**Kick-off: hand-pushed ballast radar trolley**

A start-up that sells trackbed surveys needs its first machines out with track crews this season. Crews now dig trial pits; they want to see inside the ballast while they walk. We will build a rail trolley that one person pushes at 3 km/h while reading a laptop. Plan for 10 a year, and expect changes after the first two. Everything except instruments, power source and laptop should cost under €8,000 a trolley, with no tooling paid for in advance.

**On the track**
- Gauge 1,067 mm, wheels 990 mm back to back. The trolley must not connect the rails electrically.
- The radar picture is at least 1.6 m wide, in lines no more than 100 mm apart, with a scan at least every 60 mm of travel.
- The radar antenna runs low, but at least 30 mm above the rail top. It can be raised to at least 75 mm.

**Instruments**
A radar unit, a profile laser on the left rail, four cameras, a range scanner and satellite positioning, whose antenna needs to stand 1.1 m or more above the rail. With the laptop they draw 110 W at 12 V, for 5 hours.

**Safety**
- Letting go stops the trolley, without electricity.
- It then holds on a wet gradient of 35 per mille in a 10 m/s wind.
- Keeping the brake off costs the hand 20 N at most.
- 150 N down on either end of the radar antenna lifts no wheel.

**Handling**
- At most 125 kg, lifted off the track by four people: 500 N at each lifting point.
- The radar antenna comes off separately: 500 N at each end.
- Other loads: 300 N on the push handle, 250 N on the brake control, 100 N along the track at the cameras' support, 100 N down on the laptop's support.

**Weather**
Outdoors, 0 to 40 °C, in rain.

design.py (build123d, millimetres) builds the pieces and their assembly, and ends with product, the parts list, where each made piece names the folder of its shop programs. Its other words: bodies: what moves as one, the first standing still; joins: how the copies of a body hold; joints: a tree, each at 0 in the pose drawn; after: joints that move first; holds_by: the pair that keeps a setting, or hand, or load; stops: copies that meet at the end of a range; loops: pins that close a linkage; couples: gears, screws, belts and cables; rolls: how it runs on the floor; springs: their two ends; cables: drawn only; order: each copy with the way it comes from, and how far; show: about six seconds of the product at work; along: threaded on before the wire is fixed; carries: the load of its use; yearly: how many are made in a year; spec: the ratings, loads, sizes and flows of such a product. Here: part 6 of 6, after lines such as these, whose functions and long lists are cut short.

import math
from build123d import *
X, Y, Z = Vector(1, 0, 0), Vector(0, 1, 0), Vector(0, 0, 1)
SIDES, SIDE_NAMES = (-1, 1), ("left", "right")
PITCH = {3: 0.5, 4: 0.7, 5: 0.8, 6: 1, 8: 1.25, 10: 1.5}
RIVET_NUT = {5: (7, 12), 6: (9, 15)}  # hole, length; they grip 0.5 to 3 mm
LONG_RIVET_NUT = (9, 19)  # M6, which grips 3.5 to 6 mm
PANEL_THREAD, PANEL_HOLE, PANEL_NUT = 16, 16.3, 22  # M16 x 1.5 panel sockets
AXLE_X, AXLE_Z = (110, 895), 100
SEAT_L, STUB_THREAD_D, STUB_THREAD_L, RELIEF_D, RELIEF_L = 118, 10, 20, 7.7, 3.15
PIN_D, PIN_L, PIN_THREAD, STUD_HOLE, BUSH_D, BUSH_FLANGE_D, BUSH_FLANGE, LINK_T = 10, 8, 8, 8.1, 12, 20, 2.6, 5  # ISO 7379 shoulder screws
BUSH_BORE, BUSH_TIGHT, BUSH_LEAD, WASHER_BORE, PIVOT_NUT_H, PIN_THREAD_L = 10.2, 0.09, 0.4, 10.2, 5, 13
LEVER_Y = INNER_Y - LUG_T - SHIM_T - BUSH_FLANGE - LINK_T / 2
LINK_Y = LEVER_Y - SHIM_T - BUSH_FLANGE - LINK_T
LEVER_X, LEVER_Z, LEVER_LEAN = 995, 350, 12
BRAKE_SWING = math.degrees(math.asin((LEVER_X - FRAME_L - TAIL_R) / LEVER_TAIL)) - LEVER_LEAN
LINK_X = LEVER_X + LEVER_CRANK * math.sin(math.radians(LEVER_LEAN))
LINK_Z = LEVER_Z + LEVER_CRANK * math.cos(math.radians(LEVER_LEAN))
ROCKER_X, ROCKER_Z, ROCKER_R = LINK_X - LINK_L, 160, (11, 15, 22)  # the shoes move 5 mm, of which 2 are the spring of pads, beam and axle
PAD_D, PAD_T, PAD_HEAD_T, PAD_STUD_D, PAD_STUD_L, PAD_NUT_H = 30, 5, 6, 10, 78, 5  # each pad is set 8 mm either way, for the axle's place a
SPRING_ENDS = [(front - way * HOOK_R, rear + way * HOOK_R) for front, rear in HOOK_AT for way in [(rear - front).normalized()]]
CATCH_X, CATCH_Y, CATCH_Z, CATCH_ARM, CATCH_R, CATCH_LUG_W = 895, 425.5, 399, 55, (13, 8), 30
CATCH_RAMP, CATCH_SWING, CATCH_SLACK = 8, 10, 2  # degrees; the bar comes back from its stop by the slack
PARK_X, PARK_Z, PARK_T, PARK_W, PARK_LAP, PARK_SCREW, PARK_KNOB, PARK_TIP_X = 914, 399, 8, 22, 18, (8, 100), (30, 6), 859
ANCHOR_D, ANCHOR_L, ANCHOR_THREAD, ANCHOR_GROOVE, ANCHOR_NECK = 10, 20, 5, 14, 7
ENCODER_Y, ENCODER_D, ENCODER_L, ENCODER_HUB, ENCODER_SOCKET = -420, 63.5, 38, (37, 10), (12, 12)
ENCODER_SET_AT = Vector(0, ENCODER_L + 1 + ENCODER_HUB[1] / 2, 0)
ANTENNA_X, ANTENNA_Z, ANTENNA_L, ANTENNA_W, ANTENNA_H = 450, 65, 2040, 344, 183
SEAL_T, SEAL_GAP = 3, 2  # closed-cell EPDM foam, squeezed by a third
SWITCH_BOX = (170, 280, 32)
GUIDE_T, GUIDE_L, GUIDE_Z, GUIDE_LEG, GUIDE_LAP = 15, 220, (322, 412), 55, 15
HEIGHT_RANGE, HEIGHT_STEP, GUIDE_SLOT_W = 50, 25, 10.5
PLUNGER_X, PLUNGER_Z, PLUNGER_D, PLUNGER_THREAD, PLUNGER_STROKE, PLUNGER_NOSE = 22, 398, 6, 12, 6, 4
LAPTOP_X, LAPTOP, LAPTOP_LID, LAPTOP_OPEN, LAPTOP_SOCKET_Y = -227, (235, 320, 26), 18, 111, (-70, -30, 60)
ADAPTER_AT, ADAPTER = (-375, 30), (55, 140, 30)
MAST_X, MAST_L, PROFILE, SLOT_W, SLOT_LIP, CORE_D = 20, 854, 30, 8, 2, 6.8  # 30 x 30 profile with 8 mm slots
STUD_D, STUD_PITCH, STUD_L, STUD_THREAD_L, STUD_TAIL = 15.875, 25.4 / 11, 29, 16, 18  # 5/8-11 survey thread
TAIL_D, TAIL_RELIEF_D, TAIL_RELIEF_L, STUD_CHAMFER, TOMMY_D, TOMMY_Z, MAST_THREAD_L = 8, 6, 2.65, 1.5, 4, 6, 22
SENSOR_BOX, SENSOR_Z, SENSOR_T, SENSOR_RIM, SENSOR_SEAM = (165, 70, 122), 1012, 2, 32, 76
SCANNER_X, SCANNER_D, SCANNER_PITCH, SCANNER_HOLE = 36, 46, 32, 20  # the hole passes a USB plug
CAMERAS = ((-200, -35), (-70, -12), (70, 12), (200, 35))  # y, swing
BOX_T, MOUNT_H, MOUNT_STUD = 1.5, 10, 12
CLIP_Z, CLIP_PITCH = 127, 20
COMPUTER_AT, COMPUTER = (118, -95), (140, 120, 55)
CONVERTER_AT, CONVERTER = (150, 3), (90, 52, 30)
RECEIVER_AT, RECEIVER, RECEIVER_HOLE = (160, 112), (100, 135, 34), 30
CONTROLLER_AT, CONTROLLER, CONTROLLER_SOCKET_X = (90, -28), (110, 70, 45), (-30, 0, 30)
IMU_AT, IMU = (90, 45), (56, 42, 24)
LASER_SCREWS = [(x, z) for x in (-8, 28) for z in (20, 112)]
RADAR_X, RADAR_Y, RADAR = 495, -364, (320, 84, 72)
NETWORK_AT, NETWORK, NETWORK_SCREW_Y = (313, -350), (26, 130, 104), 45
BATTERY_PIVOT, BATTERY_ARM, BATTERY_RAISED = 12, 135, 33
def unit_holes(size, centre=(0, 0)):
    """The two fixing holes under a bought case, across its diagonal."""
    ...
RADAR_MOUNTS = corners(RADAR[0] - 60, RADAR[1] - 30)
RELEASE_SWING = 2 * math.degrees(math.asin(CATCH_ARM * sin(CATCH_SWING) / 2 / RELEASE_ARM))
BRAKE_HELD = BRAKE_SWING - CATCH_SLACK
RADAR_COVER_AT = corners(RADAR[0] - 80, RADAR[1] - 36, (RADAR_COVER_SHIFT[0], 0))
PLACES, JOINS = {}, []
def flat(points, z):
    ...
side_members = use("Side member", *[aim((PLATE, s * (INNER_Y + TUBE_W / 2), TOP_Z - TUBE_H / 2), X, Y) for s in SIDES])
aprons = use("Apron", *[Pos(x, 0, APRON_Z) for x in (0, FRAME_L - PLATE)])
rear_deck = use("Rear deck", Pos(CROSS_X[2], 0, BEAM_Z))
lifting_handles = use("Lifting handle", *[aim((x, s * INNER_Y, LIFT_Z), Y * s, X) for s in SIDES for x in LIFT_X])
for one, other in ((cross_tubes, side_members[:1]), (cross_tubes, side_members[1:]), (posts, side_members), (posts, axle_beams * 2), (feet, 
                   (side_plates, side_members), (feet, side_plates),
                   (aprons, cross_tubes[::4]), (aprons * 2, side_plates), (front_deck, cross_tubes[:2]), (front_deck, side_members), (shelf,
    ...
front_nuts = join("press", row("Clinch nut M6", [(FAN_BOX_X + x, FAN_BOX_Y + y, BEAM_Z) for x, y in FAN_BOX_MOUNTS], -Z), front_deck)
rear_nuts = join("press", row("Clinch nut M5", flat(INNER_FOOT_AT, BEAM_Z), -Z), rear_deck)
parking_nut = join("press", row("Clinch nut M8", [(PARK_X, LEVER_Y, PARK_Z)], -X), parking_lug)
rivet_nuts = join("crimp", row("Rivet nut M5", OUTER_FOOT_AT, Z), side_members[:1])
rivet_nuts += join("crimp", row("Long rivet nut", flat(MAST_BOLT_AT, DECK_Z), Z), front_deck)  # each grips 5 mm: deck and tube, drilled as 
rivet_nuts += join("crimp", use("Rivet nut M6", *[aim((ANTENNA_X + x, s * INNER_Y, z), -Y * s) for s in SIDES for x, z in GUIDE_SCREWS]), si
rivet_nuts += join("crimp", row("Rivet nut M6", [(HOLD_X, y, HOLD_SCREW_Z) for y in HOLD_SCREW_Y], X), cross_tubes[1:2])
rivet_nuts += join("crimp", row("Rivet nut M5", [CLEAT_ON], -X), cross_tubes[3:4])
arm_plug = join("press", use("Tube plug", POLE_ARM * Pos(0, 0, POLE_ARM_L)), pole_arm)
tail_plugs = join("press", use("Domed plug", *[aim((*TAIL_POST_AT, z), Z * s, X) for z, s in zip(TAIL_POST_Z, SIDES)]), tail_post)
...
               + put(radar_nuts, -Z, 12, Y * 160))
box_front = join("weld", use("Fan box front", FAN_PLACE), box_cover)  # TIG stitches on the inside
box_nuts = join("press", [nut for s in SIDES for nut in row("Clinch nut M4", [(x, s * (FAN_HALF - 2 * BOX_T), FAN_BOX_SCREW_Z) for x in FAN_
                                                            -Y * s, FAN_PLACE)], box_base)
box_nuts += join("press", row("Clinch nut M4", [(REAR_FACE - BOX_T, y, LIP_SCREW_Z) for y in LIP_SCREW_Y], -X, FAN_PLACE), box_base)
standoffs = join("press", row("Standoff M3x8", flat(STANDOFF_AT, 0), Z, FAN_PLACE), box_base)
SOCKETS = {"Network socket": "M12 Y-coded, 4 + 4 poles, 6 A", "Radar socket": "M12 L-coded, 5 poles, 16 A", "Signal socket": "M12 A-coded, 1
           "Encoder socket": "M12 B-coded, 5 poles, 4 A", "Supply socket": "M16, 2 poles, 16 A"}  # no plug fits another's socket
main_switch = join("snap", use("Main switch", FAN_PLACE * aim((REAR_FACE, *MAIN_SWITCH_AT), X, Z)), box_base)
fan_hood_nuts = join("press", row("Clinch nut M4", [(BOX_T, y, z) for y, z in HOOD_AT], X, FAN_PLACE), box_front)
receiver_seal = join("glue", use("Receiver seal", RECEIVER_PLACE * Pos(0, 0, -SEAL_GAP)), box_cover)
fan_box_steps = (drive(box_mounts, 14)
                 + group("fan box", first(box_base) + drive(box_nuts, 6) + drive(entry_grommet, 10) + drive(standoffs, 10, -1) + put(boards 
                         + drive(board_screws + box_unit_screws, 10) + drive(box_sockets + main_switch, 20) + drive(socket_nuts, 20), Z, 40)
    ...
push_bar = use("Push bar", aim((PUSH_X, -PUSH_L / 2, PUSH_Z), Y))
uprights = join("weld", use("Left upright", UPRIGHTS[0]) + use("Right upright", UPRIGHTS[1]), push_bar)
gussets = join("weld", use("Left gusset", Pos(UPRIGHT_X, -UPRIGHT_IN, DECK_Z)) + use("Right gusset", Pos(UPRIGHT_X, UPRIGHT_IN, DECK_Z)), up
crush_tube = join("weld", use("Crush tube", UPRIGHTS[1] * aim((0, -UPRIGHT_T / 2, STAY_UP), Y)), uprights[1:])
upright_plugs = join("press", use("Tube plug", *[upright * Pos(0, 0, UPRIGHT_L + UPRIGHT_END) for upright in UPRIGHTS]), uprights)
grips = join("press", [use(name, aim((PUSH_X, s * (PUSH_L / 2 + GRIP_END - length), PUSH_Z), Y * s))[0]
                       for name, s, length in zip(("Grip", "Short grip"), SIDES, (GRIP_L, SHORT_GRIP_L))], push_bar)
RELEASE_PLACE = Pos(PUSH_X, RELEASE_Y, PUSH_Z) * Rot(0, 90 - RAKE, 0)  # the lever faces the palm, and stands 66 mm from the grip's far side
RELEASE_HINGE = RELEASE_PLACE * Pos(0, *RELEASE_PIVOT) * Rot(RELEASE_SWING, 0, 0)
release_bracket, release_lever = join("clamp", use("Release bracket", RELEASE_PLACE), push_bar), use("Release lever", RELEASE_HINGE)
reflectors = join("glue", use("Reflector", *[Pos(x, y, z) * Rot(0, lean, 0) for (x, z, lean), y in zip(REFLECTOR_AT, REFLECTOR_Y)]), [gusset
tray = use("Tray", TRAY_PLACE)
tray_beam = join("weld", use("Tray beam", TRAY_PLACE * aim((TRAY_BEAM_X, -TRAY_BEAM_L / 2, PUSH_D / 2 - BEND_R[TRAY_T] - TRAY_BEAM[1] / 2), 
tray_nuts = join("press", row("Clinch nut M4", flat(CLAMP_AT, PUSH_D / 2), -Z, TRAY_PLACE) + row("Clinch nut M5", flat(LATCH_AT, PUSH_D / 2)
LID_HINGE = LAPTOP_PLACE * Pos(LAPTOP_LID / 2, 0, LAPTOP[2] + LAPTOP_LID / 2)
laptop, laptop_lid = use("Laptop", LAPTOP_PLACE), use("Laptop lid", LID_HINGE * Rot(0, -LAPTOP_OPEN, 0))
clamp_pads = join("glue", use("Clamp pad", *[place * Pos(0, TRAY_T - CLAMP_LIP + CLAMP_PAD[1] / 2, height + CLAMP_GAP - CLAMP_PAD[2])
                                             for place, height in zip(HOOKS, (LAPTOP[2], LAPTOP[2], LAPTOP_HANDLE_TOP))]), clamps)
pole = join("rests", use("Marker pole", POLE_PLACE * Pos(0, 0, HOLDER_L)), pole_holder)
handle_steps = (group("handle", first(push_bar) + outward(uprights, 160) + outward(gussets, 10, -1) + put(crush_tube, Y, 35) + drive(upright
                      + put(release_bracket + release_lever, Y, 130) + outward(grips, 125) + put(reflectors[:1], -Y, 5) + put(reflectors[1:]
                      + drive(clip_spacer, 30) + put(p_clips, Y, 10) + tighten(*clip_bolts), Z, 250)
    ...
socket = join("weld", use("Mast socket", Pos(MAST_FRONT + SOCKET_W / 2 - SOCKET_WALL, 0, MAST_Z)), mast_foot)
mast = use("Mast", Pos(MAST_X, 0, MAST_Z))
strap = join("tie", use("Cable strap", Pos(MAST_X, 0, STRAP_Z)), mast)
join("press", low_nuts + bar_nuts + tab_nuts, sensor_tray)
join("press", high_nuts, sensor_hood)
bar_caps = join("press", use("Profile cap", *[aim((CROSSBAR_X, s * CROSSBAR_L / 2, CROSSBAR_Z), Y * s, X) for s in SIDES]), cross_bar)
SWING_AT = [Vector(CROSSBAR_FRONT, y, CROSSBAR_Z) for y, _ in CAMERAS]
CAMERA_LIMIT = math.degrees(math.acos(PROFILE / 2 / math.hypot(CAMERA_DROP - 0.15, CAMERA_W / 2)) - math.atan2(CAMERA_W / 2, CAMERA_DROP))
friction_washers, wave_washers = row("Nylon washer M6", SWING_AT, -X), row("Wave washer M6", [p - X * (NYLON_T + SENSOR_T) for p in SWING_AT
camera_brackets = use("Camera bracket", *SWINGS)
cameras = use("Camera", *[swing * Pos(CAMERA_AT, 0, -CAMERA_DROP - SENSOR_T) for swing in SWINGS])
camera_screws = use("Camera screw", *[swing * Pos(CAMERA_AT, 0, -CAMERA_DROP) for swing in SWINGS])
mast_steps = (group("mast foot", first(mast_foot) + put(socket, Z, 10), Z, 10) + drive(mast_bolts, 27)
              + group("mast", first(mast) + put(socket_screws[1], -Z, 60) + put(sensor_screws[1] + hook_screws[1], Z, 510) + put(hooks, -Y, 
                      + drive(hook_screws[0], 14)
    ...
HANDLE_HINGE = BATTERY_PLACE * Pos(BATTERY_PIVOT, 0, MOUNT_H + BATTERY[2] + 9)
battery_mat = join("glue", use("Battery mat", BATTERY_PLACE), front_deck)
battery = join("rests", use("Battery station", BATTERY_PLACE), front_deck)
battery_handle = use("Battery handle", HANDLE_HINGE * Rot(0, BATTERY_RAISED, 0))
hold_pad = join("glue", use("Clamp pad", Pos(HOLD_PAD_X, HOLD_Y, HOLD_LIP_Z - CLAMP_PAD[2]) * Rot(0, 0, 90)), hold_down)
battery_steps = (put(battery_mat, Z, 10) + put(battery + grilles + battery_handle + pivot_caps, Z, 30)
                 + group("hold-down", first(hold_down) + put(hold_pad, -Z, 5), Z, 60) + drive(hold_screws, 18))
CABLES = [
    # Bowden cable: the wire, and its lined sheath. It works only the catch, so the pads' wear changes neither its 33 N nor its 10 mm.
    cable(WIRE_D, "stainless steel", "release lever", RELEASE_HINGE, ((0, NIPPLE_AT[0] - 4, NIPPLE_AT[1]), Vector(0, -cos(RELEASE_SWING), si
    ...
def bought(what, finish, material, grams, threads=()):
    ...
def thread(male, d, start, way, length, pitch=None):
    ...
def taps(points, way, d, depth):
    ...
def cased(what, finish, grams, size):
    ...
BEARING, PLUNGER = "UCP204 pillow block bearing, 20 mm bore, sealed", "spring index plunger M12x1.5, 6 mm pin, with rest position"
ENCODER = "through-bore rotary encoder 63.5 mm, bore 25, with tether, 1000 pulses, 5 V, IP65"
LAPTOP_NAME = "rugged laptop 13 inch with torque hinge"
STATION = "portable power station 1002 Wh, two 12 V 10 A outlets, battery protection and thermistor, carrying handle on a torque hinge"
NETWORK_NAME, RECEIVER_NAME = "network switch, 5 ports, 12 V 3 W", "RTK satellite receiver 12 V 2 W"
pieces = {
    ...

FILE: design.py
    "Cable cleat": bought("cable cleat 60 mm, M5 hole", "dark grey plastic", "PA6", 7),
    "Domed plug": bought("domed tube plug 30 x 30", "light grey rubber", "TPE", 10),
    "Lid gasket": bought("self-adhesive closed-cell EPDM foam tape 4 x 5, 4.8 m", "light grey foam", "foam", 14),
    **{name: bought(f"circular panel socket with its plug, {kind}, panel thread M16x1.5", "black plastic", "PA6-GF30", 35,
                    [thread(True, PANEL_THREAD, (0, 0, 0), -Z, 8, 1.5)]) for name, kind in SOCKETS.items()},
    "Spring anchor": bought("tension spring anchor M5, 10 x 20", "stainless steel", "stainless steel 304", 12,
                            [thread(True, ANCHOR_THREAD, (0, 0, 0), -Z, LINK_T)]),
    "Pivot nut": bought("thin all-metal lock nut M8", "zinc steel", "bolt steel 23MnB4", 4, taps([(0, 0, 0)], Z, PIN_THREAD, PIVOT_NUT_H)),
    "Slot nut": bought("slot nut M6 for 8 mm slots", "zinc steel", "mild steel S235", 8, [thread(False, 6, (0, 0, 1.5), -Z, 7)]),
    "Corner bracket": bought("corner bracket 30 x 30 for slotted profile", "aluminium", "aluminium A380", 20),
    "Key": bought("parallel key DIN 6885 A 6 x 6 x 40", "stainless steel", "stainless steel 316", 11),
    "Pillow block": bought(BEARING, "dark grey paint", "cast iron", 560),
    "Bearing ring": bought(BEARING, "steel", "bearing steel 100Cr6", 90),
    "Encoder": bought(ENCODER, "black paint", "aluminium 6061-T6", 190),
    "Encoder shaft": bought(ENCODER, "aluminium", "aluminium 6061-T6", 50, taps([ENCODER_SET_AT + Z * (ENCODER_HUB[0] / 2)], -Z, 4, 6)),
    "Plunger body": bought(PLUNGER, "stainless steel", "stainless steel 303", 40, [thread(True, 12, (0, 0, 0), -Z, GUIDE_T + PLUNGER_NOSE, 1.5)]),
    "Plunger pin": bought(PLUNGER, "black plastic", "stainless steel 420", 22),
    "Bar sleeve": bought("foam grip sleeve 20 x 125", "black rubber", "rubber NBR", 20),
    "Grip": bought("handle grip 25 x 125", "dark grey rubber", "TPE", 55),
    "Short grip": bought("handle grip 25 x 110", "dark grey rubber", "TPE", 48),
    "Tube plug": bought("ribbed tube plug 50 x 30", "light grey plastic", "LDPE", 7),
    "Wide washer": bought("ISO 7093 wide washer M5, 15 across", "stainless steel", "stainless steel 304", 1.5),
    "Saddle washer": bought("ISO 7093 wide washer M6, 18 across", "stainless steel", "stainless steel 304", 2.8),
    "Tube spacer": bought("spacer 6.4 x 10 x 28", "aluminium", "aluminium 6061-T6", 3.5),
    "Saddle spacer": bought("spacer 6.4 x 14 x 6", "stainless steel", "stainless steel 303", 6),
    "Sealing washer M6": bought("stainless sealing washer M6 with a bonded EPDM ring, 19 across", "stainless steel", "stainless steel 304", 2.6),
    "Closed rivet nut": bought("closed-end knurled blind rivet nut M6, flush head", "stainless steel", "stainless steel 304", 6,
                               taps([(0, 0, 0)], -Z, 6, RIVET_NUT[6][1])),
    "Profile cap": bought("rubber end cap 30 x 30 for slotted profile", "light grey rubber", "TPE", 4),
    "Cable clip": bought("self-adhesive cable clip for a 5 mm cable", "black plastic", "PA6", 1.5),
    "Large grommet": bought("grommet for a 50 mm hole in 1.5 mm sheet, bore 44", "black rubber", "rubber EPDM", 4),
    "Beam plug": bought("rubber tube plug, 30 round", "black rubber", "TPE", 4),
    "Grommet": bought("split grommet for a 10 mm hole in 2 mm sheet, for a 3 mm lead", "black rubber", "rubber EPDM", 1),
    **{f"Rivet nut M{d}": bought(f"knurled blind rivet nut M{d}, flush head, grip 0.5 to 3 mm", "stainless steel", "stainless steel 304", grams,
                                 taps([(0, 0, 0)], -Z, d, RIVET_NUT[d][1]))
       for d, grams in ((5, 1.7), (6, 4))},
    "Long rivet nut": bought("knurled blind rivet nut M6, flush head, long, grip 3.5 to 6 mm", "stainless steel", "stainless steel 304", 5,
                             taps([(0, 0, 0)], -Z, 6, LONG_RIVET_NUT[1])),
    "Rubber mount": bought("rubber bobbin mount 20 x 10, two M6 studs", "black rubber", "mild steel S235", 16,
                           [thread(True, 6, (0, 0, 0), -Z, MOUNT_STUD), thread(True, 6, (0, 0, MOUNT_H), Z, MOUNT_STUD)]),
    "Cable strap": bought("hook and loop cable strap 16 mm", "#27306e fabric", "fabric", 3),

    "Cable tie": bought("hook and loop cable tie 18 mm", "#27306e fabric", "fabric", 3),
    "Tie mount": bought("cable tie mount, two M4 holes", "white plastic", "PA6", 3, taps([(s * CLIP_PITCH / 2, 0, 0) for s in SIDES], Z, 4, 8)),
    "Marker pole": bought("telescopic marker pole 22 x 780", "black paint", "aluminium 6063-T6", 320),
    "Fan": bought("fan 60 x 60 x 25, 12 V 1.5 W", "black plastic", "PBT-GF30", 60),
    "Small fan": bought("fan 40 x 40 x 10, 24 V 1 W", "black plastic", "PBT-GF30", 16),
    "Round connector": bought("circular flanged socket with keyed plug, 12 poles", "black paint", "aluminium 6061-T6", 70),
    "Array switch box": cased("radar array switch matrix, 12 + 12 SMB ports, sealed trunk socket on top, 24 V 6 W", "aluminium", 1600, SWITCH_BOX),
    "Radar unit": bought("stepped-frequency radar unit, 200 MHz to 3 GHz, 24 V 30 W", "aluminium", "aluminium 6061-T6", 3400,
                         taps(RADAR_MOUNTS, Z, 6, MOUNT_STUD + 2) + taps(flat(RADAR_COVER_AT, RADAR[2]), -Z, 4, 9)),
    "Sensor computer": cased("fanless computer 12 V 20 W, two Ethernet, seven USB and one RS-422 socket", "black paint", 1100, COMPUTER),
    "Converter": cased("DC-DC converter 12 V to 24 V, 72 W", "aluminium", 280, CONVERTER),
    "Satellite receiver": bought(RECEIVER_NAME, "white paint", "aluminium 6061-T6", 420, taps(flat(unit_holes(RECEIVER), -SEAL_GAP), Z, 4, 9 + SEAL_GAP)),
    "Receiver display": bought(RECEIVER_NAME, "dark grey plastic", "PC", 20),
    "Network switch": bought(NETWORK_NAME, "white paint", "aluminium 5052-H32", 330, taps([(0, s * NETWORK_SCREW_Y) for s in SIDES], Z, 4, 9)),
    "Network switch end": bought(NETWORK_NAME, "black plastic", "ABS", 12),
    "Laser controller": cased("laser profile controller 24 V 8 W", "dark grey paint", 480, CONTROLLER),
    "Inertial sensor": cased("inertial sensor 24 V 1 W", "aluminium", 70, IMU),
    "Laser head": bought("laser profile sensor head, class 2", "black paint", "aluminium 6061-T6", 850, taps([(x, 0, z) for x, z in LASER_SCREWS], -Y, 4, 9)),
    "Scanner": bought("laser range scanner, USB 5 V 2.5 W", "black plastic", "PC", 150, taps([(s * SCANNER_PITCH / 2, 0, 0) for s in SIDES], -Z, 3, 8)),
    "Camera": bought("USB camera 5 V 1.5 W", "white paint", "aluminium 6061-T6", 55, [thread(False, 6.35, (0, 0, 0), -Z, 9, 1.27)]),
    "Satellite antenna": bought("satellite patch antenna, 5/8-11 mount", "dark grey plastic", "PC", 150, [thread(False, STUD_D, (0, 0, 0), Z, 15, STUD_PITCH)]),
    "Laptop": bought(LAPTOP_NAME, "black plastic", "PC-ABS", 1700),
    "Laptop lid": bought(LAPTOP_NAME, "#3a3c34 plastic", "PC-ABS", 700),
    "Laptop adapter": cased("potted laptop adapter 12 V to 19 V, 65 W, IP67, with cast-in leads", "black paint", 400, ADAPTER),
    "Battery station": bought(STATION, "#2a2a2a plastic", "PC-ABS V0", 10500),
    "Battery grille": bought(STATION, "#f04a24 plastic", "PC-ABS V0", 70),
    "Battery handle": bought(STATION, "#2a2a2a plastic", "PC-ABS V0", 200),
    "Battery pivot cap": bought(STATION, "chrome", "ABS", 1),
}
pieces["Antenna stud"]["threads"] = [thread(True, TAIL_D, (0, 0, -TAIL_RELIEF_L), -Z, STUD_TAIL - TAIL_RELIEF_L),
                                     thread(True, STUD_D, (0, 0, STUD_L), -Z, STUD_THREAD_L, STUD_PITCH)]
pieces["Mast"]["threads"] = [thread(False, TAIL_D, (0, 0, MAST_L), -Z, MAST_THREAD_L)]
pieces["Pad stud"]["threads"] = [thread(True, PAD_STUD_D, (0, 0, PAD_HEAD_T + RELIEF_L), Z, PAD_STUD_L - RELIEF_L)]


def hinge(name, on, moves, at, axis, **more):
    return {"name": name, "type": "hinge", "on": on, "moves": moves, "at": list(Vector(at)), "axis": list(axis), **more}


PINS_OUT = {f"locking pin {k + 1}": PLUNGER_STROKE for k in range(len(PLUNGERS))}
ROCKER_TAPER = (ROCKER_R[1] - ROCKER_R[0]) / (LINK_Z - ROCKER_Z)
PARK_TRAVEL = PARK_TIP_X - ROCKER_X - ROCKER_R[1] + ROCKER_TAPER * (PARK_Z - PARK_SCREW[0] / 2 + 0.6 - ROCKER_Z)  # until its tip meets the rocker's edge
PARK_TURN = 360 * PARK_TRAVEL / PITCH[PARK_SCREW[0]]
product = {
    "name": "Hand-pushed ballast radar trolley",
    "yearly": 10,
    "pieces": pieces,
    "bodies": {
        "frame": side_members,
        "front axle": front_axle + encoder_shaft + set_screw,
        "rear axle": rear_axle,
        "release lever": release_lever,
        "brake lever": levers + brake_bar + sleeves + bar_bolts + lever_pivot[0] + [copy for copies in link_rear[1:] for copy in copies],
        **{f"{side} link": [links[k], link_rear[0][k], link_front[0][k]] for k, side in enumerate(SIDE_NAMES)},
        "brake beam": (brake_beam + beam_plugs + rockers + shoes + pads + pad_studs + pad_nuts[0] + pad_nuts[1]
                       + roller_stud + roller_spacer + roller_nut + rocker_pivot[0] + [copy for copies in link_front[1:] for copy in copies]),
        "catch roller": roller,
        "brake catch": catch + catch_pivot[0] + pull_anchor,
        "parking screw": parking_screw + parking_stop,
        "antenna": antenna,
        **{name: [pin] for name, pin in zip(PINS_OUT, plunger_pins)},
        **{f"camera {k + 1}": [camera_brackets[k], cameras[k], camera_screws[k]] for k in range(len(CAMERAS))},
        "laptop lid": laptop_lid,
        "battery handle": battery_handle,
    },
    "joins": JOINS,
    "joints": [
        hinge("front axle", "frame", "front axle", (AXLE_X[0], 0, AXLE_Z), Y),
        hinge("rear axle", "frame", "rear axle", (AXLE_X[1], 0, AXLE_Z), Y, after={"brake": BRAKE_SWING}),
        hinge("release lever", "frame", "release lever", RELEASE_HINGE.position, -Plane(RELEASE_PLACE).x_dir, range=[0, RELEASE_SWING],
              after={"brake": BRAKE_SWING}),
        hinge("brake", "frame", "brake lever", (LEVER_X, 0, LEVER_Z), Y, range=[0, BRAKE_SWING]),
        *[hinge(f"{side} link", "brake lever", f"{side} link", (LINK_X, s * LINK_Y, LINK_Z), Y) for side, s in zip(SIDE_NAMES, SIDES)],
        hinge("brake beam", "frame", "brake beam", (ROCKER_X, 0, ROCKER_Z), Y),
        hinge("catch roller", "brake beam", "catch roller", ROLLER_PLACE.position, Y),
        hinge("brake catch", "frame", "brake catch", (CATCH_X, CATCH_Y, CATCH_Z), Y),
        {"name": "parking screw", "type": "screw", "on": "frame", "moves": "parking screw", "at": [PARK_X, LEVER_Y, PARK_Z], "axis": list(-X),
         "pitch": PITCH[PARK_SCREW[0]], "range": [0, PARK_TURN]},
        {"name": "antenna height", "type": "slide", "on": "frame", "moves": "antenna", "at": [ANTENNA_X, 0, PLUNGER_Z], "axis": list(Z),
         "range": [0, HEIGHT_RANGE], "after": PINS_OUT,
         "holds_by": [plunger_pins[0], hangers[0]]},
        *[{"name": name, "type": "slide", "on": "frame", "moves": name, "at": list(place.position), "axis": list(Plane(place).z_dir),
           "range": [0, PLUNGER_STROKE]} for name, place in zip(PINS_OUT, PLUNGERS)],
        *[hinge(f"camera {k + 1}", "frame", f"camera {k + 1}", SWING_AT[k], X, range=[-CAMERA_LIMIT - swing, CAMERA_LIMIT - swing],
                holds_by=[wave_washers[k], camera_brackets[k]]) for k, (_, swing) in enumerate(CAMERAS)],
        hinge("laptop lid", "frame", "laptop lid", LID_HINGE.position, Y, range=[0, LAPTOP_OPEN], holds_by=laptop + laptop_lid),
        hinge("battery handle", "frame", "battery handle", HANDLE_HINGE.position, Y, range=[-BATTERY_RAISED, 90 - BATTERY_RAISED], holds_by=battery
              + battery_handle),
    ],
    "stops": [
        {"joint": "brake beam", "at": 0, "between": [pads[0], "Wheel-3"]},
        {"joint": "brake", "at": BRAKE_SWING, "between": [levers[0], aprons[1]]},
        {"joint": "brake catch", "at": 0, "between": [catch[0], rear_deck[0]]},
        {"joint": "parking screw", "at": 0, "between": [parking_stop[0], parking_nut[0]]},
        {"joint": "parking screw", "at": PARK_TURN, "between": [parking_screw[0], rockers[1]]},
        {"joint": "antenna height", "at": 0, "between": [hangers[0], high_screws[0]]},
        {"joint": "antenna height", "at": HEIGHT_RANGE, "between": [hangers[0], low_screws[0]]},
    ],
    "loops": [{"between": [f"{side} link", "brake beam"], "at": [ROCKER_X, s * LINK_Y, LINK_Z], "axis": list(Y)} for side, s in zip(SIDE_NAMES, SIDES)],
    "couples": [{"follows": "brake catch", "drive": "release lever", "ratio": CATCH_SWING / RELEASE_SWING, "cable": True}],
    "springs": [{"copy": spring, "from": ["frame", list(front)], "to": ["brake beam", list(rear)]} for spring, (front, rear) in zip(springs, SPRING_ENDS)],
    "rolls": {"along": [-1, 0, 0], "wheels": [["front axle", "Wheel-1"], ["rear axle", "Wheel-3"]]},
    "cables": CABLES,
    "order": (frame_steps + beam_steps + front_axle_steps + rear_axle_steps + encoder_steps + catch_steps + lever_steps + network_steps
              + antenna_steps + radar_steps + laser_steps + fan_box_steps + handle_steps + mast_steps + battery_steps),
    "show": [
        {"move": {**PINS_OUT, "camera 1": 20, "camera 4": -20}, "seconds": 0.5},
        {"move": {"antenna height": HEIGHT_RANGE}, "seconds": 0.7},
        {"move": {"antenna height": 0, "camera 2": -20, "camera 3": 20}, "seconds": 0.7},
        {"move": {**dict.fromkeys(PINS_OUT, 0), "brake": BRAKE_SWING}, "seconds": 0.6},
        {"move": {"release lever": RELEASE_SWING}, "seconds": 0.3},
        {"move": {"brake": BRAKE_HELD}, "seconds": 0.2},
        {"move": {"roll": 900}, "seconds": 2.8},
        {"move": {"release lever": 0}, "seconds": 0.2},
        {"move": {"brake": 0}, "seconds": 0.3},
    ],
    "carries": [{"on": grabs[:1], "newtons": 150}],
    "spec": {"grams": 100000, "volts": 12, "watts": 110, "run_hours": 5,
             "loads": [{"joint": "brake", "newtons": 250}, {"on": push_bar[0], "newtons": 300, "way": list(-X)},
                       {"on": lifting_handles[0], "newtons": 500, "way": list(Z)}, {"on": grabs[0], "newtons": 500, "way": list(Z)},
                       {"on": mast[0], "newtons": 100, "way": list(X), "at": [MAST_X, 0, SENSOR_Z]}, {"on": tray[0], "newtons": 100, "way": list(-Z)}]},
}
